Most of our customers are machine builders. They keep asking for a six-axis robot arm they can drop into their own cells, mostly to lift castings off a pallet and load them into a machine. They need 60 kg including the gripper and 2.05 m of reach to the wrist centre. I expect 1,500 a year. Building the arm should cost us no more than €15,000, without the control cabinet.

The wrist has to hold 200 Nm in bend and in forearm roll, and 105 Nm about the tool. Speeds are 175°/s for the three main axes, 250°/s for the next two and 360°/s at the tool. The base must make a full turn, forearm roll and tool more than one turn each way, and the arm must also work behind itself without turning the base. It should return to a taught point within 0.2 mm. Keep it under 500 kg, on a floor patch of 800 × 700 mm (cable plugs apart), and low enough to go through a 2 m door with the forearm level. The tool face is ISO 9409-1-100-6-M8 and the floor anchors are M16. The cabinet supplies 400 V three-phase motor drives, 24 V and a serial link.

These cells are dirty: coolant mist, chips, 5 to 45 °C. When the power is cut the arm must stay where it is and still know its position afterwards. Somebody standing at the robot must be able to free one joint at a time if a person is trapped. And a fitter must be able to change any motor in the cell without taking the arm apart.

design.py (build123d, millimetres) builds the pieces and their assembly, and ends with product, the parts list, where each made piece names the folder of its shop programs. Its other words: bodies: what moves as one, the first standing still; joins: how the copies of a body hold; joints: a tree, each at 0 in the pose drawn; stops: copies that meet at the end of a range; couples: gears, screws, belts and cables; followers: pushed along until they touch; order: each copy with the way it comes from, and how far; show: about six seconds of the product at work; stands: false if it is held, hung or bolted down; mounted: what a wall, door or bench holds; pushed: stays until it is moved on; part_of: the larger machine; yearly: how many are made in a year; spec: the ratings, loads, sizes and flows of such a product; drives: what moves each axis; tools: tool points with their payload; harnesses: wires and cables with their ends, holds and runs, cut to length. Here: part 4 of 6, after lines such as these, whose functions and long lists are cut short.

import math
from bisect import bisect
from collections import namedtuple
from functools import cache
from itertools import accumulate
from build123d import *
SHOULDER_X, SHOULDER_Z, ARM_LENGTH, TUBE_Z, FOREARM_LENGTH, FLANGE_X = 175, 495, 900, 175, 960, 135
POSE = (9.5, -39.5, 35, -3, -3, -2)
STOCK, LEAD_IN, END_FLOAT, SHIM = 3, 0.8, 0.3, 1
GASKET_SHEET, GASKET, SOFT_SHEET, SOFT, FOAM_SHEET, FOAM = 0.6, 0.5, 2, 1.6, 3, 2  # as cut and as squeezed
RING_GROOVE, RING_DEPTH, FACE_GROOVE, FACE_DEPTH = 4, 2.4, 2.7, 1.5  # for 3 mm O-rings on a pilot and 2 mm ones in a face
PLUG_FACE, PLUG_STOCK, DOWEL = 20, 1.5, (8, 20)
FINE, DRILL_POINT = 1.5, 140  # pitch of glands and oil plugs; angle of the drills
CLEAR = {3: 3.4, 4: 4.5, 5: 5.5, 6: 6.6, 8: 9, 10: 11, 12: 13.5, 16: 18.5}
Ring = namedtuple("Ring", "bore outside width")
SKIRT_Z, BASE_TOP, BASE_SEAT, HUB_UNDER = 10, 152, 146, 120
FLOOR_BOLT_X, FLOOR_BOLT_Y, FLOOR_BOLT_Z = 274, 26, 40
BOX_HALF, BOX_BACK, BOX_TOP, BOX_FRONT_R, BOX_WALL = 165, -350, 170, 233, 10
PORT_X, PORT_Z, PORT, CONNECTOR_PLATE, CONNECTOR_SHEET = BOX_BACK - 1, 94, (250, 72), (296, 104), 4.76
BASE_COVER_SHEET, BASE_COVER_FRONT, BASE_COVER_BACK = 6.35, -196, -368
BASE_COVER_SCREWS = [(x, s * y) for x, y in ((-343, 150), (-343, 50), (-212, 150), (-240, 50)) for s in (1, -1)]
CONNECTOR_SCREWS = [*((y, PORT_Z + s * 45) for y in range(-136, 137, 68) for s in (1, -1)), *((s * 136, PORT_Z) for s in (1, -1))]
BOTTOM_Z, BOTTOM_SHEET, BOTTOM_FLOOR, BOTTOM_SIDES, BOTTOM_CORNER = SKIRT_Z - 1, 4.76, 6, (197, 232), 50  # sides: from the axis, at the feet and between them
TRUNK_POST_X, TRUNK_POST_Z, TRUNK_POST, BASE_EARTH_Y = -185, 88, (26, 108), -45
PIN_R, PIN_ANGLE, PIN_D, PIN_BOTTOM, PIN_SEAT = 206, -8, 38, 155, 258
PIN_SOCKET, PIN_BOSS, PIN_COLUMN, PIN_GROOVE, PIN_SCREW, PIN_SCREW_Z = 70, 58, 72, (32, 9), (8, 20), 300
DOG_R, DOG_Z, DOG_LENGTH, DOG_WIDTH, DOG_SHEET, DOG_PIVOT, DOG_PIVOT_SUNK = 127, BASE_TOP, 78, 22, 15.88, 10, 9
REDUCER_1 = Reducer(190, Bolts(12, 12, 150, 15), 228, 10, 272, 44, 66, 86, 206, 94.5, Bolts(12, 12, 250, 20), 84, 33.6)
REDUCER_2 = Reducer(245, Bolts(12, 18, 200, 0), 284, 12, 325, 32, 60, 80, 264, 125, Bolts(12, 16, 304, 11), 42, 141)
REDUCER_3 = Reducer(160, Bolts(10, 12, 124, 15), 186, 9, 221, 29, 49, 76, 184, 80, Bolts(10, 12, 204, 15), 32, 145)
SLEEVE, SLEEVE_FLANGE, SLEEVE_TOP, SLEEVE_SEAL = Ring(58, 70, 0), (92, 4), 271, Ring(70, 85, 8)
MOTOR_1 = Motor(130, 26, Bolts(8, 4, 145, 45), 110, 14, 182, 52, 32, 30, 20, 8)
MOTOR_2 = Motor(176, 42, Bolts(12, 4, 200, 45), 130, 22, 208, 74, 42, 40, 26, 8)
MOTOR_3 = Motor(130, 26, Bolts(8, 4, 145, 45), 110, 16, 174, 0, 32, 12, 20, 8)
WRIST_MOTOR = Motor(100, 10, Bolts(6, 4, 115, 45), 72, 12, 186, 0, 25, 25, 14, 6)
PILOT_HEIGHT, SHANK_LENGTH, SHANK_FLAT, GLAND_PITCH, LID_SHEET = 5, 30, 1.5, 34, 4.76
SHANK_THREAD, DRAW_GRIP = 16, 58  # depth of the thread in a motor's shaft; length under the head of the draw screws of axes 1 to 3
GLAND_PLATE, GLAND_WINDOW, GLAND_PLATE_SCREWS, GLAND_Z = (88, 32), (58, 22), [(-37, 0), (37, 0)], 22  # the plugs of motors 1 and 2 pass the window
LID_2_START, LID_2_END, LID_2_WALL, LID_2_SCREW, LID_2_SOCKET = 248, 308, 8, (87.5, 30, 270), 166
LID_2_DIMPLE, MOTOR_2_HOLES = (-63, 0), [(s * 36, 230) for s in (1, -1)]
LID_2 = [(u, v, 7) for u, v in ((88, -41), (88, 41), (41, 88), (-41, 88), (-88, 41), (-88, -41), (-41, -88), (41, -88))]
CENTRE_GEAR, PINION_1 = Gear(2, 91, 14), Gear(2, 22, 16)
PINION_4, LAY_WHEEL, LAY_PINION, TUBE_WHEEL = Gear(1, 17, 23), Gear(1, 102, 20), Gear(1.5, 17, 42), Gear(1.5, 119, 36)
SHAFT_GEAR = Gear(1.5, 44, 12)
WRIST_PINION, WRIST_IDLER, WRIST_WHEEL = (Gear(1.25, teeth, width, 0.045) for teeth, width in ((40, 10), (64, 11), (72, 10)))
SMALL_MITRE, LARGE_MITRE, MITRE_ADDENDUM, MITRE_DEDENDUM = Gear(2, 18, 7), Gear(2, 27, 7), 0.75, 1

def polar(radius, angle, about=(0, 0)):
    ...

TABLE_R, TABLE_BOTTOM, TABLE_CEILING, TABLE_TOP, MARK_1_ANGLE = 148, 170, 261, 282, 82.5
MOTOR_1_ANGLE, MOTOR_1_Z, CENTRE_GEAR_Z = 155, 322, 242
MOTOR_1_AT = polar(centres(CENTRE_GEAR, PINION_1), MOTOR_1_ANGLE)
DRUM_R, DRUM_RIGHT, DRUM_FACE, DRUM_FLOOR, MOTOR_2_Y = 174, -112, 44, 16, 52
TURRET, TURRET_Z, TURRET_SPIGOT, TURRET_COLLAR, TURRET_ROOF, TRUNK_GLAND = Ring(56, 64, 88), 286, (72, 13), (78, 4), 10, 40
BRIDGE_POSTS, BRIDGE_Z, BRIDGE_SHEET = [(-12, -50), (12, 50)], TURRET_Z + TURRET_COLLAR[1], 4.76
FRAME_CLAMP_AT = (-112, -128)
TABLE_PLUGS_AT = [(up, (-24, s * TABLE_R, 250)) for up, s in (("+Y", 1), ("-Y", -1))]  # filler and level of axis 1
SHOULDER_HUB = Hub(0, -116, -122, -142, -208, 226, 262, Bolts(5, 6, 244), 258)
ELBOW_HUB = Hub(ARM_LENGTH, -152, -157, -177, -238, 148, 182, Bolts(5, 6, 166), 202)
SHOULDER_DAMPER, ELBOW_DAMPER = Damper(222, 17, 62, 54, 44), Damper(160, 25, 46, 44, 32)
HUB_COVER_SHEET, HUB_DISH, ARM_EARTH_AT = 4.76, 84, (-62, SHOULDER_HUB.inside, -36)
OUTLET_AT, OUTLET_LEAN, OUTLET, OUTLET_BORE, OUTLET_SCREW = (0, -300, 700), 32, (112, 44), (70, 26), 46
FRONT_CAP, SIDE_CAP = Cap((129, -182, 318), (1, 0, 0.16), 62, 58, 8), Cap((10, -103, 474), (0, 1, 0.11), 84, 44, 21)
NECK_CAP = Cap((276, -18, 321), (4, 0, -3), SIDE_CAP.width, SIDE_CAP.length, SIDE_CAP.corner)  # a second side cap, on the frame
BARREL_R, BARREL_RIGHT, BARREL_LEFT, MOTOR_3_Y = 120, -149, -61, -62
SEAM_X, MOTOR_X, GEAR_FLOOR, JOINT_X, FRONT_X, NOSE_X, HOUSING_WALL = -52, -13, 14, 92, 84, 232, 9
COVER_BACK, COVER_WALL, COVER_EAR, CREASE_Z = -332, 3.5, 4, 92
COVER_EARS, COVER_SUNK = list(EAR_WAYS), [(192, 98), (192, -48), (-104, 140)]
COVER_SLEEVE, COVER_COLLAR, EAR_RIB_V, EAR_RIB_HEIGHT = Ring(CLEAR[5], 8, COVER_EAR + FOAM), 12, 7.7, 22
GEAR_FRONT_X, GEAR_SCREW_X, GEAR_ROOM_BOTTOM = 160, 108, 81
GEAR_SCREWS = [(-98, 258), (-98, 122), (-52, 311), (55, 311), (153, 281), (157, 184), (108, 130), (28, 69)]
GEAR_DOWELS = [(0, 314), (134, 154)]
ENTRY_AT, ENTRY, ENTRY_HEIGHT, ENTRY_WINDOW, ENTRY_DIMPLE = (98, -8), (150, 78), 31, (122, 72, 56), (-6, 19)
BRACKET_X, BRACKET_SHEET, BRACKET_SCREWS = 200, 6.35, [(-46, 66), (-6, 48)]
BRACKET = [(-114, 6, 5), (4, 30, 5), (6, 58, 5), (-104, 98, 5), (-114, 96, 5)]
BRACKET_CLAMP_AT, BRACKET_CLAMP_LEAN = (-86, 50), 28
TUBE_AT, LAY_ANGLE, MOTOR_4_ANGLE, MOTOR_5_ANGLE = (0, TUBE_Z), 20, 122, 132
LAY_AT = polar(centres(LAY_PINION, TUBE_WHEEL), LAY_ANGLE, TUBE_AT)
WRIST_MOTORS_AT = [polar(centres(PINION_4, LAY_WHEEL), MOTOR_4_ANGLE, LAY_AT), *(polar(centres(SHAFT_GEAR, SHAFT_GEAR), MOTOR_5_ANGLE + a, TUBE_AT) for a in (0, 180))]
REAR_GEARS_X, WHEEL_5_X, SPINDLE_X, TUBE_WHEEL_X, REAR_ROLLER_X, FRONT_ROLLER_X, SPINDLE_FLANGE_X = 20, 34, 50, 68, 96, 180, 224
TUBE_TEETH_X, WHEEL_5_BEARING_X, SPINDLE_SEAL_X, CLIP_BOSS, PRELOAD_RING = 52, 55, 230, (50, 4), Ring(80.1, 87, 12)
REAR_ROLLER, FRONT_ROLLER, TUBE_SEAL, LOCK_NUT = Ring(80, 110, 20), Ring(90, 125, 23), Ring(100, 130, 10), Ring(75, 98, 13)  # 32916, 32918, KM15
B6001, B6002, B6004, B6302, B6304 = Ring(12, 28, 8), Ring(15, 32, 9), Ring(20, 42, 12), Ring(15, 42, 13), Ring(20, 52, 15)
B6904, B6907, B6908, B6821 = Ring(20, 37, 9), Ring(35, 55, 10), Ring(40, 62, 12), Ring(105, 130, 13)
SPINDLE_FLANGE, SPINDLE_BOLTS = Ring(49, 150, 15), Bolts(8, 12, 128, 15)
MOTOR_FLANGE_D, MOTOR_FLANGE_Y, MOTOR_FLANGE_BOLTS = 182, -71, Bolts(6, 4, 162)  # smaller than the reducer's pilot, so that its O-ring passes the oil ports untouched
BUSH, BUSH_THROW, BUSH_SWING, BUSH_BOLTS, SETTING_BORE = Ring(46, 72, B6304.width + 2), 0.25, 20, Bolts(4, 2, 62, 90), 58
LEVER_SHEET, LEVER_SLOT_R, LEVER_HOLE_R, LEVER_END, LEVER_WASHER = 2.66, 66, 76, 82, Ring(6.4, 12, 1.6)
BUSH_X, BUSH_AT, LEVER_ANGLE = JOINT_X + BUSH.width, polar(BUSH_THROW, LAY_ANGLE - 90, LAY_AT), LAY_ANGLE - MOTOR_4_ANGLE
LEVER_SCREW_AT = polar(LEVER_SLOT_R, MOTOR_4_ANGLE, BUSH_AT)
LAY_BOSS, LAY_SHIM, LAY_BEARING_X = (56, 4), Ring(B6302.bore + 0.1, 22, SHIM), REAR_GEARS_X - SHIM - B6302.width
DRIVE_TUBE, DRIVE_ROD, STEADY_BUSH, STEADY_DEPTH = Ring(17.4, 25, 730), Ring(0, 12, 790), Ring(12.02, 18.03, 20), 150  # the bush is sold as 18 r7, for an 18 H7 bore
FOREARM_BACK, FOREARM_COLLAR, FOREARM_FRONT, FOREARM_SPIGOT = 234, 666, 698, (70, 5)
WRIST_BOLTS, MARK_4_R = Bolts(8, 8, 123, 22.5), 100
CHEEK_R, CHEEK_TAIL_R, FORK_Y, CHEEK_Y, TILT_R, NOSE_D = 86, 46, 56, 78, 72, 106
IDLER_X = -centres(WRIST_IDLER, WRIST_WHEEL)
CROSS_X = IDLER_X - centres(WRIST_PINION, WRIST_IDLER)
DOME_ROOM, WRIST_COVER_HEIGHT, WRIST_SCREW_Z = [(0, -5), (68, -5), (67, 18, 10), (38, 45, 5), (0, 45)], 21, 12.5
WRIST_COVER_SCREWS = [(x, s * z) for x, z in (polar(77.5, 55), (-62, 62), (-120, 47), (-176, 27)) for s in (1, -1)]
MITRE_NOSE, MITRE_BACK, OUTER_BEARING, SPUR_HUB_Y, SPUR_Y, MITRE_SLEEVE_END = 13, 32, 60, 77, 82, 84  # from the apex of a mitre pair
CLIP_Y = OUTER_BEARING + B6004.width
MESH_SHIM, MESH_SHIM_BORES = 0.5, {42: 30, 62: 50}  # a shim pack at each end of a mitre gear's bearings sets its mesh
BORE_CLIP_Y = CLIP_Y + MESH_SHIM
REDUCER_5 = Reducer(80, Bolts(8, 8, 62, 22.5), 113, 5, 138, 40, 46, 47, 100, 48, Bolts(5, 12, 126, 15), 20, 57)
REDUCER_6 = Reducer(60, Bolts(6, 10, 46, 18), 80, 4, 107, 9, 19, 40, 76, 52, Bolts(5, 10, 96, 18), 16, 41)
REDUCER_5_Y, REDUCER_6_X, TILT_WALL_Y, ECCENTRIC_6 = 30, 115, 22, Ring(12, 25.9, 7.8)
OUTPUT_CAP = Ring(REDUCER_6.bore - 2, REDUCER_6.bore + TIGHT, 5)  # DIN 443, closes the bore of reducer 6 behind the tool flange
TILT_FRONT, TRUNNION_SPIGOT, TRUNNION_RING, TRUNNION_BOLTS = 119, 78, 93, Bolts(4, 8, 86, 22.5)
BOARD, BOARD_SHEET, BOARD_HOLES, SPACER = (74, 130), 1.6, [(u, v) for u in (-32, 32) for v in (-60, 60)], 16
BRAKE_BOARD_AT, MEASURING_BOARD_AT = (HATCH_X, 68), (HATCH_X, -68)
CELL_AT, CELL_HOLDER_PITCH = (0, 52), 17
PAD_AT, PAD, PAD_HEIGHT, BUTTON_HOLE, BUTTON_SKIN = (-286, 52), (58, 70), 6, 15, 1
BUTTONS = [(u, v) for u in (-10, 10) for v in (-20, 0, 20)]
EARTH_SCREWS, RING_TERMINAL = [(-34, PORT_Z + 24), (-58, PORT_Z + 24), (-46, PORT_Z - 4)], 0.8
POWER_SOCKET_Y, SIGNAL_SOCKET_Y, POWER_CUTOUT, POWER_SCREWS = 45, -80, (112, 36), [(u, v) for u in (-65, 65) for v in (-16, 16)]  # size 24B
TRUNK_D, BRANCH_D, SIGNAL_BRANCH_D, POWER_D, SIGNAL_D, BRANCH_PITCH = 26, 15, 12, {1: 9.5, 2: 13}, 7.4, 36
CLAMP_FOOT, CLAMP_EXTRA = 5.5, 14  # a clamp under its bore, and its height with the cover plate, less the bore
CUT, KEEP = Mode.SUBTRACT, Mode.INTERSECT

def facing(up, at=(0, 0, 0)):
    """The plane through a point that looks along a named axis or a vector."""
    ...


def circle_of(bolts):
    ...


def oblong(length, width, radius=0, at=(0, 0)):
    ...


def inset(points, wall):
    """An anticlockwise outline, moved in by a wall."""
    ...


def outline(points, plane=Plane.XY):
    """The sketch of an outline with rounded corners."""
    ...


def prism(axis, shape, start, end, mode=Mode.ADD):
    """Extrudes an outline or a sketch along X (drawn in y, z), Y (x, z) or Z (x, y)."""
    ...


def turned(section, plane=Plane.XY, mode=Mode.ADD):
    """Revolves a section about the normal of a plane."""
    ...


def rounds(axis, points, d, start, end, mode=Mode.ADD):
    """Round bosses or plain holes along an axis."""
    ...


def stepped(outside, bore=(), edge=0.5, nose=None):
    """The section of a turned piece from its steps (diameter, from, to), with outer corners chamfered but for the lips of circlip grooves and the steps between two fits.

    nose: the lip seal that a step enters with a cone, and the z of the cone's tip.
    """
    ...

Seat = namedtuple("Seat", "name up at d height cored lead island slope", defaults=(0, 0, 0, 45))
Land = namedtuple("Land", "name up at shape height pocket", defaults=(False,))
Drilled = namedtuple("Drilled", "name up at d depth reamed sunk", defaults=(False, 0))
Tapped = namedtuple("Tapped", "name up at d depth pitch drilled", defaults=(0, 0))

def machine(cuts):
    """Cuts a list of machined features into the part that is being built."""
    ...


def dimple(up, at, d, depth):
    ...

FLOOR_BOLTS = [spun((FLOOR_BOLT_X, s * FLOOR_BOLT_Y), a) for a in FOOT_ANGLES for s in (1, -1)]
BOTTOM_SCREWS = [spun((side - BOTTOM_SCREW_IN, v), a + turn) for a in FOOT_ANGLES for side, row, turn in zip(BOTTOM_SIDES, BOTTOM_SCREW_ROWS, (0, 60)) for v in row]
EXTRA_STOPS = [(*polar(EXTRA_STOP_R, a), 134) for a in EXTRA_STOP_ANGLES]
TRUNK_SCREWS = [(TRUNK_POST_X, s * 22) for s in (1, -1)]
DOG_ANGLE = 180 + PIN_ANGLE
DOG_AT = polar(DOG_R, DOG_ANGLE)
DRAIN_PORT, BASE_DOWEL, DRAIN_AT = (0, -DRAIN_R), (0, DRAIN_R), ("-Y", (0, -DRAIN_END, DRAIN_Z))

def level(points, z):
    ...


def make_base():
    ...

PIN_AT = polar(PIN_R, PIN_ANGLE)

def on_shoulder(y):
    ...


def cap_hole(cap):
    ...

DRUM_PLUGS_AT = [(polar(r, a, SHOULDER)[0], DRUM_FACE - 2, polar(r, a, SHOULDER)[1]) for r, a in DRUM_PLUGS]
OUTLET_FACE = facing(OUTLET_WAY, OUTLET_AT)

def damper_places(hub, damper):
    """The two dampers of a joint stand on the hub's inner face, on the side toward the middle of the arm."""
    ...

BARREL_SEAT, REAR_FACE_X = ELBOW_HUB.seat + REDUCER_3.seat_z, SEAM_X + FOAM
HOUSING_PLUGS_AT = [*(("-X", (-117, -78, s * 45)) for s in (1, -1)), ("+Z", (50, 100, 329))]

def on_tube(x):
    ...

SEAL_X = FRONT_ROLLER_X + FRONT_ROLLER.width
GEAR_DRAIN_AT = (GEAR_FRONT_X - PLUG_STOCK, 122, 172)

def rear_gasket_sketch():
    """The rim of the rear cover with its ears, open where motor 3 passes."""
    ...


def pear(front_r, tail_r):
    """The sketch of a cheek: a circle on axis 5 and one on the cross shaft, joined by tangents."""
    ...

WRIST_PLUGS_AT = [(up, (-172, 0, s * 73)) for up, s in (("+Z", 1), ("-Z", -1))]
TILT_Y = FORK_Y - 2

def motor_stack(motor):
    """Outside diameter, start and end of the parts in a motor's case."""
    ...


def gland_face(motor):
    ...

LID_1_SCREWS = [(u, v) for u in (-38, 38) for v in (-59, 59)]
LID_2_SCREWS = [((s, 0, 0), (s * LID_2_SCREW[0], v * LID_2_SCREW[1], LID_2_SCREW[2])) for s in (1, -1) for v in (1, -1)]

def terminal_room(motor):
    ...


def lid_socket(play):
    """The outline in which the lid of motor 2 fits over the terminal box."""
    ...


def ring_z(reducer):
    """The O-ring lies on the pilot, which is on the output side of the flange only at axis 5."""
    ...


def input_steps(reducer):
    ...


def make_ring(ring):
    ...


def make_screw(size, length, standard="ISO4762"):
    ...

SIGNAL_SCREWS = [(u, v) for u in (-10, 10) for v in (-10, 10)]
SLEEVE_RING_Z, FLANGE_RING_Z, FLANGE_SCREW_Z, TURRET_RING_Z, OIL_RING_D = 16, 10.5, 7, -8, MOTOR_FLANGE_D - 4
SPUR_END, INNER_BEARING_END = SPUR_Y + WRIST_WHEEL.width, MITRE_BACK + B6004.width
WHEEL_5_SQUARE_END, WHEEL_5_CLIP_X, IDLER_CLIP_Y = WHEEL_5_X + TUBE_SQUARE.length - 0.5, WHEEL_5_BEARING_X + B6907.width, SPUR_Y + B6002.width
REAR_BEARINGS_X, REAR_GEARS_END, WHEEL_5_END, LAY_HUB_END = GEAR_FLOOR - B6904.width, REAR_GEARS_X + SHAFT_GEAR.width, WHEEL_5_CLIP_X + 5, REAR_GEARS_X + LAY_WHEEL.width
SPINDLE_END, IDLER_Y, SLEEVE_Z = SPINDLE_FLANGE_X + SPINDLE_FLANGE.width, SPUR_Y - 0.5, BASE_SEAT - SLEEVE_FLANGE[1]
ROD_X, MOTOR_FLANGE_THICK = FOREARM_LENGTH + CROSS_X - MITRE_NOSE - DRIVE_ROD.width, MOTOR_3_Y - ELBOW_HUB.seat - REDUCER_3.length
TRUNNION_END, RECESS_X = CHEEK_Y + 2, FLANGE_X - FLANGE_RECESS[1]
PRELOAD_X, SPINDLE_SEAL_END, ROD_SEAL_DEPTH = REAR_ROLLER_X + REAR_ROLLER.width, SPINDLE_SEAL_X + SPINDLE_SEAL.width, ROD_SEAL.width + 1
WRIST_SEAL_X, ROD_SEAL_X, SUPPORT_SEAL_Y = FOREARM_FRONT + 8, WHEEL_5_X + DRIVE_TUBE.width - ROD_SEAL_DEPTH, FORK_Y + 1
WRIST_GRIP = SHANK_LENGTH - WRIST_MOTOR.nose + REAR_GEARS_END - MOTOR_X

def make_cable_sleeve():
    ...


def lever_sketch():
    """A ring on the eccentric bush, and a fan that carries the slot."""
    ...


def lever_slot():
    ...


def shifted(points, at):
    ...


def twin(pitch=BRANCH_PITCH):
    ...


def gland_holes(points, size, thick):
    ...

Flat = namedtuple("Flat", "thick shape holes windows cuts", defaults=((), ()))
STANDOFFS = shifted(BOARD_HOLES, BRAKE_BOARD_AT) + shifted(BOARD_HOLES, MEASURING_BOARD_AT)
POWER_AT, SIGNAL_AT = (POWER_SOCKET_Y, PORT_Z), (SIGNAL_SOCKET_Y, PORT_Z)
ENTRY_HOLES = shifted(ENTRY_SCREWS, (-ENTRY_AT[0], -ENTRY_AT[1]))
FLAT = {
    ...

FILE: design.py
    "Setting lever": Flat(LEVER_SHEET, lever_sketch(), [(BUSH.bore, [(0, 0)]), (CLEAR[BUSH_BOLTS.size], circle_of(BUSH_BOLTS)),  # a pin in one of the rim's holes swings it
                                                        (4, [polar(LEVER_HOLE_R, LEVER_ANGLE + a) for a in (-BUSH_SWING, 0, BUSH_SWING)])], [lever_slot()]),
    "Shoulder cover": Flat(HUB_COVER_SHEET, SHOULDER_HUB.cover_d, [(CLEAR[5], circle_of(SHOULDER_HUB.cover_bolts))], cuts=gland_holes(twin(), 25, HUB_COVER_SHEET)),
    "Elbow cover": Flat(HUB_COVER_SHEET, ELBOW_HUB.cover_d, [(CLEAR[5], circle_of(ELBOW_HUB.cover_bolts))]),
    "Outlet plate": Flat(HUB_COVER_SHEET, oblong(*OUTLET, 18), [(CLEAR[5], twin(2 * OUTLET_SCREW))], cuts=gland_holes(twin(), 25, HUB_COVER_SHEET)),
    "Cable bracket": Flat(BRACKET_SHEET, BRACKET, [(CLEAR[6], BRACKET_SCREWS), (CLEAR[6], [(-103, 86), (-102, 26)])], cuts=[Tapped("clamp", "+Z", [(*BRACKET_CLAMP_AT, BRACKET_SHEET)], 6, 9)]),
    **{name: Flat(GASKET_SHEET, hub.cover_d, [(CLEAR[5], circle_of(hub.cover_bolts)), (hub.opening, [(0, 0)])]) for name, hub in (("Shoulder gasket", SHOULDER_HUB), ("Elbow gasket", ELBOW_HUB))},
    "Outlet gasket": Flat(SOFT_SHEET, oblong(*OUTLET, 18), [(CLEAR[5], twin(2 * OUTLET_SCREW))], [oblong(*OUTLET_BORE, 12)]),
    "Entry gasket": Flat(SOFT_SHEET, oblong(*ENTRY, 6), [(CLEAR[5], ENTRY_HOLES)], [oblong(*ENTRY_WINDOW[1:], 12, (ENTRY_WINDOW[0] - ENTRY_AT[0], 0))]),
    "Rear gasket": Flat(FOAM_SHEET, rear_gasket_sketch(), [(COVER_SLEEVE.outside + 0.5, COVER_EARS + COVER_SUNK)]),
    "Gland plate": Flat(LID_SHEET, oblong(*GLAND_PLATE, 5), [(CLEAR[4], GLAND_PLATE_SCREWS)], cuts=gland_holes(twin()[1:], 20, LID_SHEET) + gland_holes(twin()[:1], 16, LID_SHEET)),
    "Gland gasket": Flat(GASKET_SHEET, oblong(*GLAND_PLATE, 5), [(CLEAR[4], GLAND_PLATE_SCREWS)], [oblong(*GLAND_WINDOW, 5)]),
    "Lid 1 gasket": Flat(GASKET_SHEET, oblong(MOTOR_1.side, MOTOR_1.side, 9), [(CLEAR[4], LID_1_SCREWS)], [terminal_room(MOTOR_1)]),
    "Lid 2 gasket": Flat(FOAM_SHEET, lid_socket(1), [], [inset(lid_socket(0), 10)]),
    "Wrist gasket": Flat(GASKET_SHEET, pear(CHEEK_R - 0.5, CHEEK_TAIL_R - 0.5), [(CLEAR[5], WRIST_COVER_SCREWS)], [pear(68.5, 31)]),
}


@cache
def flat_blank(name):
    piece = FLAT[name]
    with BuildPart() as blank:
        if isinstance(piece.shape, int):
            rounds("Z", [(0, 0)], piece.shape, 0, piece.thick)
        else:
            prism("Z", piece.shape, 0, piece.thick)
        for d, points in piece.holes:
            rounds("Z", points, d, 0, piece.thick, CUT)
        for window in piece.windows:
            prism("Z", window, 0, piece.thick, CUT)
    return blank.part


def make_flat(name):
    with BuildPart() as part:
        add(flat_blank(name))
        machine(FLAT[name].cuts)
    return part.part


@cache
def make_base_cover():
    return make_flat("Base cover")


@cache
def make_base_gasket():
    return make_flat("Base gasket")


@cache
def make_connector_plate():
    return make_flat("Connector plate")


@cache
def make_connector_gasket():
    return make_flat("Connector gasket")


@cache
def make_bottom_plate():
    return make_flat("Bottom plate")


@cache
def make_setting_lever():
    return make_flat("Setting lever")


@cache
def make_stop_dog():
    return make_flat("Stop dog")


@cache
def make_cable_bridge():
    return make_flat("Cable bridge")


@cache
def make_motor_1_lid():
    return make_flat("Motor 1 lid")


@cache
def make_shoulder_cover():
    return make_flat("Shoulder cover")


@cache
def make_elbow_cover():
    return make_flat("Elbow cover")


@cache
def make_outlet_plate():
    return make_flat("Outlet plate")


@cache
def make_cable_bracket():
    return make_flat("Cable bracket")


@cache
def make_shoulder_gasket():
    return make_flat("Shoulder gasket")


@cache
def make_elbow_gasket():
    return make_flat("Elbow gasket")


@cache
def make_outlet_gasket():
    return make_flat("Outlet gasket")


@cache
def make_entry_gasket():
    return make_flat("Entry gasket")


@cache
def make_rear_gasket():
    return make_flat("Rear gasket")


@cache
def make_gland_plate():
    return make_flat("Gland plate")


@cache
def make_gland_gasket():
    return make_flat("Gland gasket")


@cache
def make_lid_1_gasket():
    return make_flat("Lid 1 gasket")


@cache
def make_lid_2_gasket():
    return make_flat("Lid 2 gasket")


@cache
def make_wrist_gasket():
    return make_flat("Wrist gasket")


# ======== Small castings and mouldings

LID_2_HEIGHT, ENTRY_GLAND_Z = LID_2_END - LID_2_START, 18
ENTRY_PAD = 10  # cast under each screw head of the entry cover and milled flush
LID_2_DEPTH = MOTOR_2.length + MOTOR_2.box + FOAM - LID_2_START
LID_2_HOLES = {up: [(x, y, z - LID_2_START) for _, (x, y, z) in LID_2_SCREWS if s * x > 0] for up, s in (("+X", 1), ("-X", -1))}
MOTOR_2_LID_CUTS = [Land("socket", "-Z", [(0, 0, LID_2_DEPTH)], lid_socket(0), LID_2_DEPTH, pocket=True),
                    # the bare faces under the screws earth the lid
                    *(cut for up, spots in LID_2_HOLES.items() for cut in (Seat("screw faces", up, spots, 11, 1), Drilled("screws", up, spots, CLEAR[5], 8)))]
ENTRY_GLANDS = [(-ENTRY[0] / 2, v, ENTRY_GLAND_Z) for v, _ in twin()]
ENTRY_COVER_CUTS = [
    Land("joint face", "-Z", [(0, 0, 0)], oblong(ENTRY[0] + 14, ENTRY[1] + 10, 10), STOCK),
    Drilled("screws", "-Z", level(ENTRY_HOLES, 0), CLEAR[5], ENTRY_HEIGHT + 1),
    Seat("screw faces", "+Z", level(ENTRY_HOLES, ENTRY_HEIGHT), ENTRY_PAD + 3, PLUG_STOCK),
    Land("gland face", "-X", [(-ENTRY[0] / 2, 0, ENTRY_GLAND_Z)], oblong(ENTRY[1] + 10, 50, 10), STOCK + 1),
    Tapped("glands", "-X", ENTRY_GLANDS, 25, 14, FINE),
]


def drafted(points, start, end, lean, edge=0, mode=Mode.ADD):
    """A block that narrows by lean from start to end, with a bevel at the end."""
    way = math.copysign(edge, end - start)
    rows = [(start, points), (end - way, inset(points, lean)), *([(end - way / 4, inset(points, lean + edge / 3)), (end, inset(points, lean + edge))] if edge else [])]
    loft([outline(shape, Plane.XY.offset(z)) for z, shape in rows], ruled=True, mode=mode)


@cache
def motor_2_lid_casting():
    with BuildPart() as casting:
        drafted(inset(LID_2, -0.4), 0, LID_2_HEIGHT, 1.1, 4)
        drafted(inset(LID_2, LID_2_WALL - 0.2), 0, LID_2_HEIGHT - LID_2_WALL - 1, 1.5, 3, CUT)
        dimple("+Z", (*LID_2_DIMPLE, LID_2_HEIGHT), 7, 1.5)
    return casting.part


@cache
def make_motor_2_lid():
    with BuildPart() as lid:
        add(motor_2_lid_casting())
        machine(MOTOR_2_LID_CUTS)
    return lid.part


@cache
def entry_cover_casting():
    length, width = ENTRY
    with BuildPart() as room:
        drafted(oblong(length - 14, width - 10, 5, (1, 0)), -STOCK, ENTRY_HEIGHT - 4, 1, 2)
        for at in ENTRY_HOLES:
            turned([(0, -STOCK), (5.5, -STOCK), (6.5, ENTRY_HEIGHT), (0, ENTRY_HEIGHT)], facing("+Z", at), CUT)
    with BuildPart() as casting:
        drafted(oblong(length, width + 2, 6), -STOCK, ENTRY_HEIGHT, 0.8, 1)
        drafted(oblong(26, width + 3, 5, (10 - length / 2, 0)), -STOCK, 2 * ENTRY_GLAND_Z, 0.9, 2)
        rounds("Z", ENTRY_HOLES, ENTRY_PAD, ENTRY_HEIGHT - 1, ENTRY_HEIGHT + PLUG_STOCK)
        dimple("+Z", (*ENTRY_DIMPLE, ENTRY_HEIGHT), 6, 0.8)
        add(room.part, mode=CUT)
    return casting.part


@cache
def make_entry_cover():
    with BuildPart() as cover:
        add(entry_cover_casting())
        machine(ENTRY_COVER_CUTS)
    return cover.part


DAMPER_FLOOR, DAMPER_SLEEVE, DAMPER_COLLAR = 8, 9, 13


def make_damper(damper):
    with BuildPart() as block:
        drafted(oblong(damper.length - 0.4, damper.width, 6), 0, damper.height, 1, 5)
        turned([(0, 0), (DAMPER_SLEEVE / 2 - 0.2, 0), (DAMPER_SLEEVE / 2 - 0.1, DAMPER_FLOOR), (DAMPER_COLLAR / 2 + 0.2, DAMPER_FLOOR), (DAMPER_COLLAR / 2 + 0.7, damper.height), (0, damper.height)], mode=CUT)
    return block.part


@cache
def make_limiter(size, collar):
    with BuildPart() as sleeve:  # the screw clamps this, and its collar holds the rubber or plastic
        turned(stepped([(size.outside, 0, size.width), (collar, size.width, size.width + SHIM)], [(size.bore, 0, size.width + SHIM)], 0.2))
    return sleeve.part


@cache
def make_shoulder_damper():
    return make_damper(SHOULDER_DAMPER)


@cache
def make_elbow_damper():
    return make_damper(ELBOW_DAMPER)


def make_bung(top, spigot, height):
    """A rubber cap whose hollow spigot is pushed into an opening."""
    with BuildPart() as bung:
        drafted(top, 0, height, 0.2, 1.5)
        drafted(inset(spigot, -0.8), 0, -6, 0.2)
        drafted(inset(spigot, 3), -6, -1, 0.2, mode=CUT)
    return bung.part


@cache
def make_front_cap():
    return make_bung(oblong(FRONT_CAP.width, FRONT_CAP.length, FRONT_CAP.corner), cap_hole(FRONT_CAP), 3)


@cache
def make_side_cap():
    return make_bung(oblong(SIDE_CAP.width, SIDE_CAP.length, SIDE_CAP.corner), cap_hole(SIDE_CAP), 3)


@cache
def make_button_pad():
    """Each brake button lies at the bottom of its own well, over its own hole in the cover: only a finger reaches it, and a foot or a tool rests on the rubber between."""
    r = BUTTON_HOLE / 2
    with BuildPart() as pad:
        drafted(oblong(*PAD, 5), 0, PAD_HEIGHT, 0.2, 1.5)
        for at in BUTTONS:
            turned([(0, BUTTON_SKIN), (r - 0.5, BUTTON_SKIN), (r + 0.5, PAD_HEIGHT), (0, PAD_HEIGHT)], facing("+Z", at), CUT)
            turned([(r - 1.2, -5), (r + 0.2, -5), (r + 0.4, 0), (r - 1.4, 0)], facing("+Z", at))
            turned([(0, -10.6), (2.5, -10.6), (3, 0), (0, 0)], facing("+Z", at))
    return pad.part


@cache
def make_brake_board():
    with BuildPart() as board:
        prism("Z", oblong(*BOARD), 0, BOARD_SHEET)
        rounds("Z", BOARD_HOLES, 3.2, 0, BOARD_SHEET, CUT)
    return board.part


@cache
def make_measuring_board():
    with BuildPart() as board:
        add(make_brake_board())
        rounds("Z", shifted(twin(CELL_HOLDER_PITCH), CELL_AT), 3.2, 0, BOARD_SHEET, CUT)
    return board.part


# ======== Where each copy stands

BASE = Rot(0, 0, 180)
FRAME = BASE * Rot(0, 0, POSE[0])
ARM = FRAME * Pos(SHOULDER_X, 0, SHOULDER_Z) * Rot(0, POSE[1], 0)
ELBOW = ARM * Pos(0, 0, ARM_LENGTH) * Rot(0, POSE[2], 0)
WRIST = ELBOW * Pos(FOREARM_LENGTH, 0, TUBE_Z) * Rot(POSE[3], 0, 0)
TILT = WRIST * Rot(0, POSE[4], 0)
FLIP = Rot(180, 0, 0)


def on(link, up, at=(0, 0, 0), turn=0):
    return link * facing(up, at).location * Rot(0, 0, turn)


def lifted(place, z):
    return place * Pos(0, 0, z)


def squeezed(place, z, sheet=GASKET_SHEET, gap=GASKET):
    """The place of a gasket that is drawn as cut, in the narrower gap that starts at z."""
    return lifted(place, z + (gap - sheet) / 2)


def aimed(place, at, toward, z):
    """A place on a face whose x points at another."""
    return place * Pos(*at, z) * Rot(0, 0, math.degrees(math.atan2(toward[1] - at[1], toward[0] - at[0])))


def dotted(place, points, z=0, flip=False):
    """Places on a face; flipped ones look the other way."""
    return [place * Pos(u, v, z) * (FLIP if flip else Pos()) for u, v in points]


def meshed(driver, turn, gear, toward):
    """The turn of a gear whose gap takes a tooth of its driver."""
    return toward + 180 + (180 + (toward - turn) * driver.teeth) / gear.teeth


LAY_TURN = meshed(TUBE_WHEEL, POSE[3], LAY_PINION, LAY_ANGLE)
PINION_TURNS = [meshed(LAY_WHEEL, LAY_TURN, PINION_4, MOTOR_4_ANGLE), *(meshed(SHAFT_GEAR, POSE[3], SHAFT_GEAR, MOTOR_5_ANGLE + a) for a in (0, 180))]
CROSS_TURNS = (0, 180 / SMALL_MITRE.teeth)
IDLER_TURNS = [meshed(WRIST_PINION, a, WRIST_IDLER, 0) for a in CROSS_TURNS]
WHEEL_TURNS = [meshed(WRIST_IDLER, a, WRIST_WHEEL, 0) for a in IDLER_TURNS]

MOTORS = {1: MOTOR_1, 2: MOTOR_2, 3: MOTOR_3, 4: WRIST_MOTOR, 5: WRIST_MOTOR, 6: WRIST_MOTOR}
MOTOR_KINDS = {"Motor 1": [1], "Motor 2": [2], "Motor 3": [3], "Wrist motor": [4, 5, 6]}

MOTOR_AT = {1: on(FRAME, "+Z", (*MOTOR_1_AT, MOTOR_1_Z), 90), 2: on(FRAME, "+Y", on_shoulder(MOTOR_2_Y), 180), 3: on(ELBOW, "+Y", (0, MOTOR_3_Y, 0), 180),
            **{4 + k: on(ELBOW, "-X", (MOTOR_X, *at)) for k, at in enumerate(WRIST_MOTORS_AT)}}
ROTOR_AT = {1: MOTOR_AT[1] * Rot(0, 0, meshed(CENTRE_GEAR, 0, PINION_1, MOTOR_1_ANGLE) - 90), 2: MOTOR_AT[2] * Rot(0, 0, 180), 3: MOTOR_AT[3] * Rot(0, 0, 180),
            **{4 + k: MOTOR_AT[4 + k] * Rot(0, 0, -a) for k, a in enumerate(PINION_TURNS)}}
MOTOR_ON = {n: "frame" if n < 3 else "arm housing" for n in MOTORS}
GLAND_PLATES = [lifted(MOTOR_AT[n] * gland_face(MOTORS[n]).location, GASKET) for n in (1, 2)]
REDUCERS = {1: REDUCER_1, 2: REDUCER_2, 3: REDUCER_3, 5: REDUCER_5, 6: REDUCER_6}
FLANGE = on(TILT, "+X", turn=POSE[5])
CASE_AT = {1: lifted(FRAME, BASE_SEAT), 2: on(FRAME, "+Y", on_shoulder(SHOULDER_HUB.seat)), 3: on(ELBOW, "+Y", (0, ELBOW_HUB.seat, 0)),
           5: on(WRIST, "+Y", (0, REDUCER_5_Y, 0)), 6: on(TILT, "-X", (REDUCER_6_X, 0, 0))}
OUTPUT_AT = {1: lifted(BASE, BASE_SEAT), 2: on(ARM, "+Y", (0, SHOULDER_HUB.seat, 0)), 3: on(ARM, "+Y", (0, ELBOW_HUB.seat, ARM_LENGTH)),
             5: on(TILT, "+Y", (0, REDUCER_5_Y, 0)), 6: lifted(FLANGE, REDUCER_6_X) * FLIP}
CASE_ON = {1: "frame", 2: "frame", 3: "arm housing", 5: "forearm", 6: "tilt"}
OUTPUT_ON = {1: "base", 2: "lower arm", 3: "lower arm", 5: "tilt", 6: "flange"}

COVER, PLATE, DOG = lifted(BASE, BOX_TOP + GASKET), on(BASE, "+X", (PORT_X - SOFT - CONNECTOR_SHEET, 0, 0)), on(BASE, "+Z", (*DOG_AT, DOG_Z), DOG_ANGLE)
POWER_SOCKET, SIGNAL_SOCKET = dotted(PLATE, [POWER_AT, SIGNAL_AT], flip=True)
BOARDS, BRIDGE = lifted(COVER, BASE_COVER_SHEET - SPACER), lifted(FRAME, BRIDGE_Z)
TRUNK_CLAMP, FRAME_CLAMP = on(BASE, "-Z", (TRUNK_POST_X, 0, TRUNK_POST_Z)), on(FRAME, "+Z", (*FRAME_CLAMP_AT, TABLE_TOP + 1), 90)
BRACKET_CLAMP = on(ELBOW, "-X", (BRACKET_X, *BRACKET_CLAMP_AT), BRACKET_CLAMP_LEAN)
HUB_COVERS = [on(ARM, "-Y", (0, hub.cover_y - GASKET, hub.z)) for hub in (SHOULDER_HUB, ELBOW_HUB)]
OUTLET_PLATE, ENTRY_COVER = lifted(ARM * OUTLET_FACE.location, SOFT), on(ELBOW, "+X", (FRONT_X + SOFT, *ENTRY_AT))
LEVER, LEVER_CLAMP = on(ELBOW, "-X", (JOINT_X, *BUSH_AT), -LAY_ANGLE), on(ELBOW, "-X", (JOINT_X - LEVER_SHEET, *LEVER_SCREW_AT))
BONDS = {"base": on(BASE, "-Z", (TRUNK_POST_X, BASE_EARTH_Y, TRUNK_POST_Z)), "lower arm": on(ARM, "-Y", ARM_EARTH_AT)}
HOUSING, AXIS_4, TUBE = on(ELBOW, "+X"), on(ELBOW, "+X", on_tube(0)), on(WRIST, "+X", (-FOREARM_LENGTH, 0, 0))
LAY, ROOT = on(ELBOW, "+X", (0, *LAY_AT), LAY_TURN), on(WRIST, "-X", (CROSS_X, 0, 0))
SIDES = ("+Y", "-Y")
CHEEKS = [on(WRIST, up) for up in SIDES]
CROSS = [on(WRIST, up, (CROSS_X, 0, 0), a) for up, a in zip(SIDES, CROSS_TURNS)]
IDLERS = [on(WRIST, up, (IDLER_X, 0, 0), a) for up, a in zip(SIDES, IDLER_TURNS)]
WHEELS = [on(WRIST, up, turn=a) for up, a in zip(SIDES, WHEEL_TURNS)]
TRUNNION, LAST_MITRE = on(TILT, "-Y"), on(TILT, "+X", turn=CROSS_TURNS[1] - WHEEL_TURNS[1] - POSE[4])
DAMPERS = [[ARM * at for at in damper_places(*pair)] for pair in ((SHOULDER_HUB, SHOULDER_DAMPER), (ELBOW_HUB, ELBOW_DAMPER))]
PAIR = (MITRE_BACK, OUTER_BEARING)

# name: size, then for each copy its place, the body of its inner ring and the copy it sits on, the body of its outer ring and the copy it sits in
BEARINGS = {
    "Rear roller bearing": (REAR_ROLLER, [(lifted(AXIS_4, REAR_ROLLER_X), "forearm", None, "arm housing", "Gear cover-1")]),
    "Front roller bearing": (FRONT_ROLLER, [(lifted(AXIS_4, FRONT_ROLLER_X), "forearm", "Spindle-1", "arm housing", "Gear cover-1")]),
    "Bearing 6904": (B6904, [(lifted(AXIS_4, REAR_BEARINGS_X), "drive rod", "Wheel 6-1", "arm housing", None)]),
    "Bearing 6907": (B6907, [(lifted(TUBE, WHEEL_5_BEARING_X), "drive tube", "Wheel 5-1", "forearm", "Spindle-1")]),
    # At the peak torque of axis 4 the layshaft's bearings carry 4.9 and 3.3 kN, against static ratings of 7.8 and 5.4.
    "Bearing 6304": (B6304, [(lifted(LAY, JOINT_X), "layshaft", None, "arm housing", "Front eccentric bush-1")]),  # it slides onto the hard journal as the case shuts
    "Bearing 6302": (B6302, [(lifted(LAY, LAY_BEARING_X), "layshaft", "Layshaft-1", "arm housing", None)]),
    "Bearing 6002": (B6002, [(lifted(at, SPUR_Y), "forearm", f"Idler pin-{k + 1}", f"idler {k + 5}", f"Idler-{k + 1}") for k, at in enumerate(IDLERS)]),
    "Bearing 6001": (B6001, [(lifted(ROOT, MITRE_BACK + SHIM), "drive rod", "Drive rod-1", "drive tube", "Mitre sleeve-1")]),
    "Bearing 6908": (B6908, [*((lifted(ROOT, z), "drive tube", "Mitre sleeve-1", "forearm", None) for z in PAIR), *((lifted(CROSS[0], z), "cross shaft 5", "Mitre shaft-1", "forearm", None) for z in PAIR)]),
    "Bearing 6004": (B6004, [*((lifted(CROSS[1], z), "cross shaft 6", "Cross shaft-1", "forearm", None) for z in PAIR), *((lifted(WHEELS[1], z), "tilt shaft", "Cross shaft-2", "tilt", None) for z in PAIR)]),
    "Support bearing": (B6821, [(lifted(TRUNNION, CHEEK_Y - B6821.width), "tilt", "Trunnion-1", "forearm", None)]),
}


def case_screws(n, length):
    bolts, behind = REDUCERS[n].case_bolts, n == 5
    return "ISO4762", bolts.size, length, {CASE_ON[n]: dotted(CASE_AT[n], circle_of(bolts), REDUCERS[n].seat_z if behind else REDUCERS[n].flange_z, not behind)}


def output_screws(n, length, grip, standard="ISO4762"):
    bolts = REDUCERS[n].output_bolts
    return standard, bolts.size, length, {OUTPUT_ON[n]: dotted(OUTPUT_AT[n], circle_of(bolts), -grip, True)}


def motor_screws(kind, length):
    numbers = MOTOR_KINDS[kind]
    motor = MOTORS[numbers[0]]
    return "ISO4762", motor.bolts.size, length, {MOTOR_ON[numbers[0]]: [at for n in numbers for at in dotted(MOTOR_AT[n], circle_of(motor.bolts), motor.flange)]}


def draw_screws(numbers, length, grip):
    return "ISO4762", MOTORS[numbers[0]].screw, length, {f"rotor {n}": [lifted(ROTOR_AT[n], SHANK_LENGTH - MOTORS[n].nose - grip) * FLIP] for n in numbers}


def shimmed(*cartridges):
    return [lifted(at, z) for at in cartridges for z in (MITRE_BACK - MESH_SHIM, CLIP_Y)]


# name: standard, size, length, places by body; cap screws are class 12.9, the others 10.9, and all go in with thread lock
SCREWS = {
    "Base screw": output_screws(1, 45, BASE_SEAT - HUB_UNDER),
    "Reducer 1 screw": case_screws(1, 40),
    "Reducer 2 screw": case_screws(2, 50),
    "Reducer 3 screw": case_screws(3, 40),
    "Reducer 5 screw": case_screws(5, 14),
    "Reducer 6 screw": case_screws(6, 18),
    "Shoulder screw": output_screws(2, 40, SHOULDER_HUB.seat - SHOULDER_HUB.inside),
    "Elbow screw": output_screws(3, 40, ELBOW_HUB.seat - ELBOW_HUB.inside),
    "Tilt screw": output_screws(5, 20, REDUCER_5_Y - TILT_WALL_Y, "ISO7380"),
    "Flange screw": output_screws(6, 20, RECESS_X - REDUCER_6_X, "ISO10642"),
    "Motor 1 screw": motor_screws("Motor 1", 30),
    "Motor 2 screw": motor_screws("Motor 2", 40),
    "Motor 3 screw": motor_screws("Motor 3", 25),
    "Wrist motor screw": motor_screws("Wrist motor", 22),
    "Draw screw": draw_screws((1, 2, 3), 70, DRAW_GRIP),
    "Pinion 4 screw": draw_screws((4,), 70, WRIST_GRIP + LAY_HUB_END + 2 - REAR_GEARS_END),
    "Wrist draw screw": draw_screws((5, 6), 60, WRIST_GRIP),
    "Bush screw": ("ISO4762", BUSH_BOLTS.size, 10, {"arm housing": dotted(LEVER, circle_of(BUSH_BOLTS), LEVER_SHEET)}),
    "Lever screw": ("ISO4762", 6, 16, {"arm housing": [lifted(LEVER_CLAMP, LEVER_WASHER.width)]}),
    "Motor flange screw": ("ISO4762", 6, 20, {"arm housing": dotted(CASE_AT[3], circle_of(MOTOR_FLANGE_BOLTS), REDUCER_3.length + FLANGE_SCREW_Z + SHIM)}),
    "Gear cover screw": ("ISO4762", 8, 30, {"arm housing": dotted(HOUSING, GEAR_SCREWS, GEAR_SCREW_X)}),
    "Spindle screw": ("ISO4762", 8, 30, {"forearm": dotted(TUBE, circle_of(SPINDLE_BOLTS), SPINDLE_FLANGE_X, True)}),
    "Wrist screw": ("ISO4762", 8, 50, {"forearm": dotted(TUBE, circle_of(WRIST_BOLTS), FOREARM_COLLAR, True)}),
    "Wrist cover screw": ("ISO4762", 5, 25, {"forearm": [at for cheek in CHEEKS for at in dotted(cheek, WRIST_COVER_SCREWS, CHEEK_Y + GASKET + WRIST_SCREW_Z)]}),
    "Trunnion screw": ("ISO4762", TRUNNION_BOLTS.size, 30, {"tilt": dotted(TRUNNION, circle_of(TRUNNION_BOLTS), TRUNNION_END - 6)}),
    "Damper screw": ("ISO4762", 6, 20, {"lower arm": [lifted(at, DAMPER_FLOOR + SHIM) for pair in DAMPERS for at in pair]}),
    "Arm cover screw": ("ISO7380", 5, 16, {"lower arm": [*dotted(HUB_COVERS[0], circle_of(SHOULDER_HUB.cover_bolts), HUB_COVER_SHEET), *dotted(HUB_COVERS[1], circle_of(ELBOW_HUB.cover_bolts), HUB_COVER_SHEET),
                                                         *dotted(OUTLET_PLATE, twin(2 * OUTLET_SCREW), HUB_COVER_SHEET)]}),
    "Base cover screw": ("ISO7380", 5, 16, {"base": dotted(COVER, BASE_COVER_SCREWS, BASE_COVER_SHEET)}),
    "Connector plate screw": ("ISO7380", 5, 16, {"base": dotted(PLATE, CONNECTOR_SCREWS, flip=True)}),
    "Bottom plate screw": ("ISO7380", 5, 12, {"base": dotted(BASE, BOTTOM_SCREWS, BOTTOM_Z - BOTTOM_SHEET, True)}),
    "Power socket screw": ("ISO4762", 4, 8, {"base": dotted(POWER_SOCKET, POWER_SCREWS, 4)}),
    "Signal socket screw": ("ISO4762", 3, 8, {"base": dotted(SIGNAL_SOCKET, SIGNAL_SCREWS, 3)}),
    "Earth screw": ("ISO4762", 4, 5, {"base": dotted(PLATE, EARTH_SCREWS, CONNECTOR_SHEET + RING_TERMINAL)}),
    "Bonding screw": ("ISO4762", 4, 8, {body: [lifted(at, RING_TERMINAL)] for body, at in BONDS.items()}),
    "Board screw": ("ISO4762", 3, 8, {"base": dotted(BOARDS, STANDOFFS, -BOARD_SHEET, True)}),
    "Bridge screw": ("ISO4762", 6, 16, {"frame": dotted(BRIDGE, BRIDGE_POSTS, BRIDGE_SHEET)}),
    "Trunk clamp screw": ("ISO4762", 6, 50, {"base": dotted(TRUNK_CLAMP, [(0, y) for _, y in TRUNK_SCREWS], TRUNK_D + CLAMP_EXTRA)}),
    "Twin clamp screw": ("ISO4762", 6, 40, {"frame": [lifted(FRAME_CLAMP, BRANCH_D + CLAMP_EXTRA)]}),
    "Tie mount screw": ("ISO4762", 6, 16, {"arm housing": [lifted(MOTOR_AT[3], MOTOR_3.length + CLAMP_FOOT)]}),
    "Bracket clamp screw": ("ISO4762", 6, 35, {"arm housing": [lifted(BRACKET_CLAMP, BRANCH_D + CLAMP_EXTRA)]}),
    "Bracket screw": ("ISO4762", 6, 16, {"arm housing": dotted(HOUSING, BRACKET_SCREWS, BRACKET_X + BRACKET_SHEET)}),
    "Entry cover screw": ("ISO4762", 5, 45, {"arm housing": dotted(ENTRY_COVER, ENTRY_HOLES, ENTRY_HEIGHT)}),
    "Rear cover screw": ("ISO4762", 5, 16, {"arm housing": dotted(HOUSING, COVER_EARS + COVER_SUNK, SEAM_X - COVER_EAR - SHIM, True)}),
    "Gland plate screw": ("ISO4762", 4, 12, {"frame": [at for plate in GLAND_PLATES for at in dotted(plate, GLAND_PLATE_SCREWS, LID_SHEET)]}),
    "Lid 1 screw": ("ISO4762", 4, 14, {"frame": dotted(MOTOR_AT[1], LID_1_SCREWS, MOTOR_1.length + MOTOR_1.box + GASKET + LID_SHEET)}),
    "Lid 2 screw": ("ISO7380", 5, 16, {"frame": [on(MOTOR_AT[2], up, at) for up, at in LID_2_SCREWS]}),
}

# name: places by body
AT = {
    "Base": {"base": [BASE]},
    "Floor bolt": {"base": dotted(BASE, FLOOR_BOLTS, FLOOR_BOLT_Z + 3)},
    "Floor washer": {"base": dotted(BASE, FLOOR_BOLTS, FLOOR_BOLT_Z)},
    "Cable sleeve": {"base": [lifted(BASE, SLEEVE_Z)]},
    "Base gasket": {"base": [squeezed(BASE, BOX_TOP)]},
    "Base cover": {"base": [COVER]},
    "Button pad": {"base": dotted(COVER, [PAD_AT], BASE_COVER_SHEET)},
    "Standoff": {"base": dotted(COVER, STANDOFFS, BASE_COVER_SHEET, True)},
    "Brake board": {"base": dotted(BOARDS, [BRAKE_BOARD_AT], -BOARD_SHEET)},
    "Measuring board": {"base": dotted(BOARDS, [MEASURING_BOARD_AT], flip=True)},
    "Connector gasket": {"base": [squeezed(PLATE, CONNECTOR_SHEET, SOFT_SHEET, SOFT)]},
    "Connector plate": {"base": [PLATE]},
    "Power socket": {"base": [POWER_SOCKET]},
    "Signal socket": {"base": [SIGNAL_SOCKET]},
    "Bottom plate": {"base": [lifted(BASE, BOTTOM_Z - BOTTOM_SHEET)]},
    "Bottom O-ring": {"base": [lifted(BASE, BOTTOM_Z + RING_DEPTH / 2)]},
    "Trunk clamp": {"base": [TRUNK_CLAMP]},
    "Stop dog": {"stop dog": [DOG]},
    "Dog pivot": {"base": [lifted(DOG, -DOG_PIVOT_SUNK)]},
    "Drain O-ring": {"base": dotted(BASE, [DRAIN_PORT], BASE_SEAT - FACE_DEPTH / 2)},
    "Frame": {"frame": [FRAME]},
    "Stop pin": {"frame": dotted(FRAME, [PIN_AT], PIN_SEAT + PIN_SOCKET, True)},
    "Stop pin screw": {"frame": [on(FRAME, "-Y", (PIN_AT[0], PIN_AT[1] - PIN_GROOVE[0] / 2 - PIN_SCREW[1], PIN_SCREW_Z))]},
    "Sleeve seal": {"frame": [lifted(FRAME, TABLE_CEILING + SLEEVE_SEAL.width) * FLIP]},
    "Cable bridge": {"frame": [BRIDGE]},
    "Cable turret": {"frame": [lifted(FRAME, TURRET_Z)]},
    "Turret O-ring": {"frame": [lifted(FRAME, TURRET_Z + TURRET_RING_Z)]},
    "Trunk gland": {"frame": [lifted(FRAME, TURRET_Z + TURRET.width)]},
    "Gland plate": {"frame": GLAND_PLATES},
    "Gland gasket": {"frame": [squeezed(at, -GASKET) for at in GLAND_PLATES]},
    **{f"Power gland {n}": {"frame": dotted(at, twin()[1:], LID_SHEET)} for n, at in enumerate(GLAND_PLATES, 1)},
    "Signal gland": {"frame": [dotted(at, twin(), LID_SHEET)[0] for at in GLAND_PLATES]},
    **{f"Arm {kind} gland": {"lower arm": [dotted(plate, twin(), HUB_COVER_SHEET)[k] for plate in (HUB_COVERS[0], OUTLET_PLATE)], "arm housing": [on(ENTRY_COVER, "-X", ENTRY_GLANDS[k])]}
       for k, kind in enumerate(("power", "signal"))},
    "Twin clamp": {"frame": [FRAME_CLAMP], "arm housing": [BRACKET_CLAMP]},
    "Tie mount": {"arm housing": [lifted(MOTOR_AT[3], MOTOR_3.length)]},
    "Lid 1 gasket": {"frame": [squeezed(MOTOR_AT[1], MOTOR_1.length + MOTOR_1.box)]},
    "Lid 2 gasket": {"frame": [squeezed(MOTOR_AT[2], MOTOR_2.length + MOTOR_2.box, FOAM_SHEET, FOAM)]},
    "Motor 1 lid": {"frame": [lifted(MOTOR_AT[1], MOTOR_1.length + MOTOR_1.box + GASKET)]},
    "Motor 2 lid": {"frame": [lifted(MOTOR_AT[2], LID_2_START)]},
    "Oil plug": {"frame": [*(on(FRAME, "+Y", at) for at in DRUM_PLUGS_AT), *(on(FRAME, *spot) for spot in TABLE_PLUGS_AT)],
                 "arm housing": [on(ELBOW, *spot) for spot in (*HOUSING_PLUGS_AT, ("+X", GEAR_DRAIN_AT))], "forearm": [on(WRIST, *spot) for spot in WRIST_PLUGS_AT],
                 "base": [*(on(BASE, "+Z", at) for at in EXTRA_STOPS), on(BASE, *DRAIN_AT)]},
    "Centre gear": {"centre gear": [CASE_AT[1]]},
    "Input gear 2": {"rotor 2": [CASE_AT[2]]},
    "Input gear 3": {"rotor 3": [CASE_AT[3]]},
    "Input shaft 5": {"input 5": [lifted(WHEELS[0], REDUCER_5_Y)]},
    "Input shaft 6": {"input 6": [lifted(LAST_MITRE, REDUCER_6_X) * FLIP]},
    "Eccentric 6": {"eccentric 6": [lifted(CASE_AT[6], input_steps(REDUCER_6)[1][1])]},
    **{f"Reducer {n} case": {CASE_ON[n]: [CASE_AT[n]]} for n in REDUCERS},
    **{f"Reducer {n} output": {OUTPUT_ON[n]: [OUTPUT_AT[n]]} for n in REDUCERS},
    **{f"Reducer {n} O-ring": {CASE_ON[n]: [lifted(CASE_AT[n], ring_z(REDUCERS[n]))]} for n in REDUCERS},
    "Sleeve O-ring": {"base": [lifted(BASE, SLEEVE_Z + SLEEVE_RING_Z)]},
    "Motor flange O-ring": {"arm housing": [lifted(CASE_AT[3], REDUCER_3.length + FLANGE_RING_Z)]},
    "Sealing washer": {"arm housing": dotted(CASE_AT[3], circle_of(MOTOR_FLANGE_BOLTS), REDUCER_3.length + FLANGE_SCREW_Z)},
    "Trunnion O-ring": {"tilt": [lifted(TRUNNION, TILT_Y - FACE_DEPTH / 2)]},
    **{f"Pinion {n}": {f"rotor {n}": [ROTOR_AT[n]]} for n in (1, 4, 5, 6)},
    "Lower arm": {"lower arm": [ARM]},
    "Shoulder damper": {"lower arm": DAMPERS[0]},
    "Elbow damper": {"lower arm": DAMPERS[1]},
    "Damper sleeve": {"lower arm": DAMPERS[0] + DAMPERS[1]},
    "Shoulder cover": {"lower arm": HUB_COVERS[:1]},
    "Elbow cover": {"lower arm": HUB_COVERS[1:]},
    "Outlet plate": {"lower arm": [OUTLET_PLATE]},
    "Shoulder gasket": {"lower arm": [squeezed(HUB_COVERS[0], -GASKET)]},
    "Elbow gasket": {"lower arm": [squeezed(HUB_COVERS[1], -GASKET)]},
    "Outlet gasket": {"lower arm": [squeezed(OUTLET_PLATE, -SOFT, SOFT_SHEET, SOFT)]},
    "Front cap": {"lower arm": [on(ARM, FRONT_CAP.normal, FRONT_CAP.at)]},
    "Side cap": {"lower arm": [on(ARM, SIDE_CAP.normal, SIDE_CAP.at)], "frame": [on(FRAME, NECK_CAP.normal, NECK_CAP.at, 90)]},
    "Arm housing": {"arm housing": [ELBOW]},
    "Motor flange": {"arm housing": [lifted(CASE_AT[3], REDUCER_3.length)]},
    "Gear cover": {"arm housing": [ELBOW]},
    "Dowel": {"arm housing": dotted(HOUSING, GEAR_DOWELS[:1], JOINT_X - DOWEL[1] / 2), "forearm": dotted(TUBE, [(0, WRIST_BOLTS.circle / 2)], FOREARM_FRONT - DOWEL[1] / 2)},
    "Diamond pin": {"arm housing": [aimed(HOUSING, *GEAR_DOWELS[::-1], JOINT_X - DOWEL[1] / 2)], "base": [aimed(BASE, BASE_DOWEL, (0, 0), BASE_SEAT - DOWEL[1] / 2)]},
    "Rear cover": {"arm housing": [ELBOW]},
    "Entry cover": {"arm housing": [ENTRY_COVER]},
    "Cable bracket": {"arm housing": [lifted(HOUSING, BRACKET_X)]},
    "Tube seal": {"arm housing": [lifted(AXIS_4, SEAL_X + TUBE_SEAL.width) * FLIP]},
    "Entry gasket": {"arm housing": [squeezed(ENTRY_COVER, -SOFT, SOFT_SHEET, SOFT)]},
    "Rear gasket": {"arm housing": [squeezed(HOUSING, SEAM_X, FOAM_SHEET, FOAM)]},
    "Cover sleeve": {"arm housing": dotted(HOUSING, COVER_EARS + COVER_SUNK, REAR_FACE_X, True)},
    "Barrel strip": {"arm housing": [on(ELBOW, "+Y", (0, BARREL_LEFT, 0))]},
    "Setting lever": {"arm housing": [LEVER]},
    "Lever washer": {"arm housing": [LEVER_CLAMP]},
    "Front eccentric bush": {"arm housing": [lifted(LEVER, -BUSH.width)]},
    "Bore circlip 37": {"arm housing": [lifted(AXIS_4, GEAR_FLOOR)]},
    "Bore circlip 55": {"forearm": [lifted(TUBE, WHEEL_5_BEARING_X) * FLIP]},
    "Shaft circlip 35": {"drive tube": [lifted(TUBE, WHEEL_5_CLIP_X)]},
    "Preload ring": {"forearm": [lifted(TUBE, PRELOAD_X)]},
    "Spindle seal": {"forearm": [lifted(TUBE, SPINDLE_SEAL_END) * FLIP]},
    "Wrist seal": {"forearm": [lifted(ROOT, FOREARM_LENGTH + CROSS_X - WRIST_SEAL_X) * FLIP]},
    "Rod seal": {"drive tube": [lifted(TUBE, ROD_SEAL_X)]},
    "Rod shim": {"drive rod": [lifted(ROOT, MITRE_BACK)]},
    "Layshaft": {"layshaft": [LAY]},
    "Lay wheel": {"layshaft": [LAY]},
    "Lay key": {"layshaft": [LAY]},
    "Lay shim": {"layshaft": [lifted(LAY, REAR_GEARS_X - SHIM)]},
    "Spindle": {"forearm": [TUBE]},
    "Spindle key": {"forearm": [TUBE]},
    "Tube wheel": {"forearm": [TUBE]},
    "Lock nut": {"forearm": [lifted(TUBE, TUBE_WHEEL_X) * FLIP]},
    "Forearm": {"forearm": [TUBE]},
    "Wheel 5": {"drive tube": [TUBE]},
    "Drive tube": {"drive tube": [lifted(TUBE, WHEEL_5_X)]},
    "Tube key": {"drive tube": [lifted(TUBE, WHEEL_5_X)]},
    "Steady bush": {"drive tube": [lifted(TUBE, WHEEL_5_X + z) for z in (STEADY_DEPTH - STEADY_BUSH.width, DRIVE_TUBE.width - STEADY_DEPTH)]},
    "Mitre sleeve": {"drive tube": [ROOT]},
    "Wheel 6": {"drive rod": [TUBE]},
    "Drive rod": {"drive rod": [lifted(TUBE, ROD_X)]},
    "Mitre gear": {"drive rod": [ROOT], "cross shaft 6": [CROSS[1]], "tilt shaft": [WHEELS[1]], "input 6": [LAST_MITRE]},
    "Mitre key": {"drive rod": [ROOT], "cross shaft 6": [CROSS[1]], "tilt shaft": [WHEELS[1]], "input 6": [LAST_MITRE]},
    "Mitre shaft": {"cross shaft 5": [CROSS[0]]},
    "Bearing spacer": {"drive tube": [lifted(ROOT, INNER_BEARING_END)], "cross shaft 5": [lifted(CROSS[0], INNER_BEARING_END)]},
    "Shaft circlip 40": {"drive tube": [lifted(ROOT, CLIP_Y)], "cross shaft 5": [lifted(CROSS[0], CLIP_Y)]},
    "Bore circlip 62": {"forearm": [lifted(ROOT, BORE_CLIP_Y), lifted(CROSS[0], BORE_CLIP_Y)]},
    "Mesh shim 62": {"forearm": shimmed(ROOT, CROSS[0])},
    "Cross shaft": {"cross shaft 6": [CROSS[1]], "tilt shaft": [WHEELS[1]]},
    "Shaft circlip 20": {"cross shaft 6": [lifted(CROSS[1], CLIP_Y)], "tilt shaft": [lifted(WHEELS[1], CLIP_Y)]},
    "Bore circlip 42": {"forearm": [lifted(CROSS[1], BORE_CLIP_Y)], "tilt": [lifted(TRUNNION, BORE_CLIP_Y)]},
    "Mesh shim 42": {"forearm": shimmed(CROSS[1]), "tilt": shimmed(TRUNNION)},
    "Spur key": {"cross shaft 5": [CROSS[0]], "cross shaft 6": [CROSS[1]], "input 5": [WHEELS[0]], "tilt shaft": [WHEELS[1]]},
    "Wrist pinion": {"cross shaft 5": [CROSS[0]], "cross shaft 6": [CROSS[1]]},
    "Wrist wheel": {"input 5": [WHEELS[0]], "tilt shaft": [WHEELS[1]]},
    "Idler": {"idler 5": IDLERS[:1], "idler 6": IDLERS[1:]},
    "Idler pin": {"forearm": IDLERS},
    "Bore circlip 32": {f"idler {k + 5}": [lifted(at, SPUR_Y) * FLIP] for k, at in enumerate(IDLERS)},
    "Shaft circlip 15": {"forearm": [lifted(at, IDLER_CLIP_Y) for at in IDLERS]},
    "Wrist housing": {"forearm": [WRIST]},
    "Wrist gasket": {"forearm": [squeezed(at, CHEEK_Y) for at in CHEEKS]},

    "Wrist cover": {"forearm": [lifted(at, CHEEK_Y + GASKET) for at in CHEEKS]},
    "Support seal": {"forearm": [lifted(CHEEKS[1], SUPPORT_SEAL_Y)]},
    "Tilt housing": {"tilt": [TILT]},
    "Trunnion": {"tilt": [TRUNNION]},
    "Gear side seal": {"tilt": [on(TILT, "-Y", (0, TILT_Y, 0))]},
    "Output cap": {"flange": [lifted(OUTPUT_AT[6], OUTPUT_CAP.width) * FLIP]},
    "Flange seal": {"tilt": [on(TILT, "-X", (TILT_FRONT, 0, 0))]},
    "Tool flange": {"flange": [FLANGE]},
    **{name: row[3] for name, row in SCREWS.items()},
}
COPIES = {name: [(body, at) for body, row in by_body.items() for at in row] for name, by_body in AT.items()}
for name, (_, rows) in BEARINGS.items():
    COPIES[name + " inner"], COPIES[name + " outer"] = ([(row[k], row[0]) for row in rows] for k in (1, 3))
for kind, numbers in MOTOR_KINDS.items():
    stack = motor_stack(MOTORS[numbers[0]])
    for part, z in (("case", 0), ("stator", 0), ("brake", stack["brake"][1]), ("resolver", stack["resolver"][1]), ("O-ring", FACE_DEPTH / 2)):
        COPIES[f"{kind} {part}"] = [(MOTOR_ON[n], lifted(MOTOR_AT[n], z)) for n in numbers]
    COPIES[kind + " seal"] = [(MOTOR_ON[n], lifted(MOTOR_AT[n], stack["seal"][2]) * FLIP) for n in numbers]
    COPIES[kind + " rotor"] = [(f"rotor {n}", ROTOR_AT[n]) for n in numbers]
    COPIES[kind + " bearing"] = [(f"bearings {n}" if n > 4 else MOTOR_ON[n], lifted(MOTOR_AT[n], stack[end + " bearing"][1])) for n in numbers for end in ("front", "rear")]


def places(name):
    return [at for _, at in COPIES[name]]


def make_listed_screw(name):
    standard, size, length, _ = SCREWS[name]
    return make_screw(size, length, standard)


if __name__ == "__main__":
    assembly = Compound(children=[
        *[at * make_base() for at in places("Base")],  # Base
        *[at * make_screw(16, FLOOR_BOLT_Z + 3) for at in places("Floor bolt")],  # Floor bolt
        *[at * make_ring(Ring(17, 30, 3)) for at in places("Floor washer")],  # Floor washer
        *[at * make_cable_sleeve() for at in places("Cable sleeve")],  # Cable sleeve
        *[at * make_base_gasket() for at in places("Base gasket")],  # Base gasket
        *[at * make_base_cover() for at in places("Base cover")],  # Base cover
        *[at * make_button_pad() for at in places("Button pad")],  # Button pad
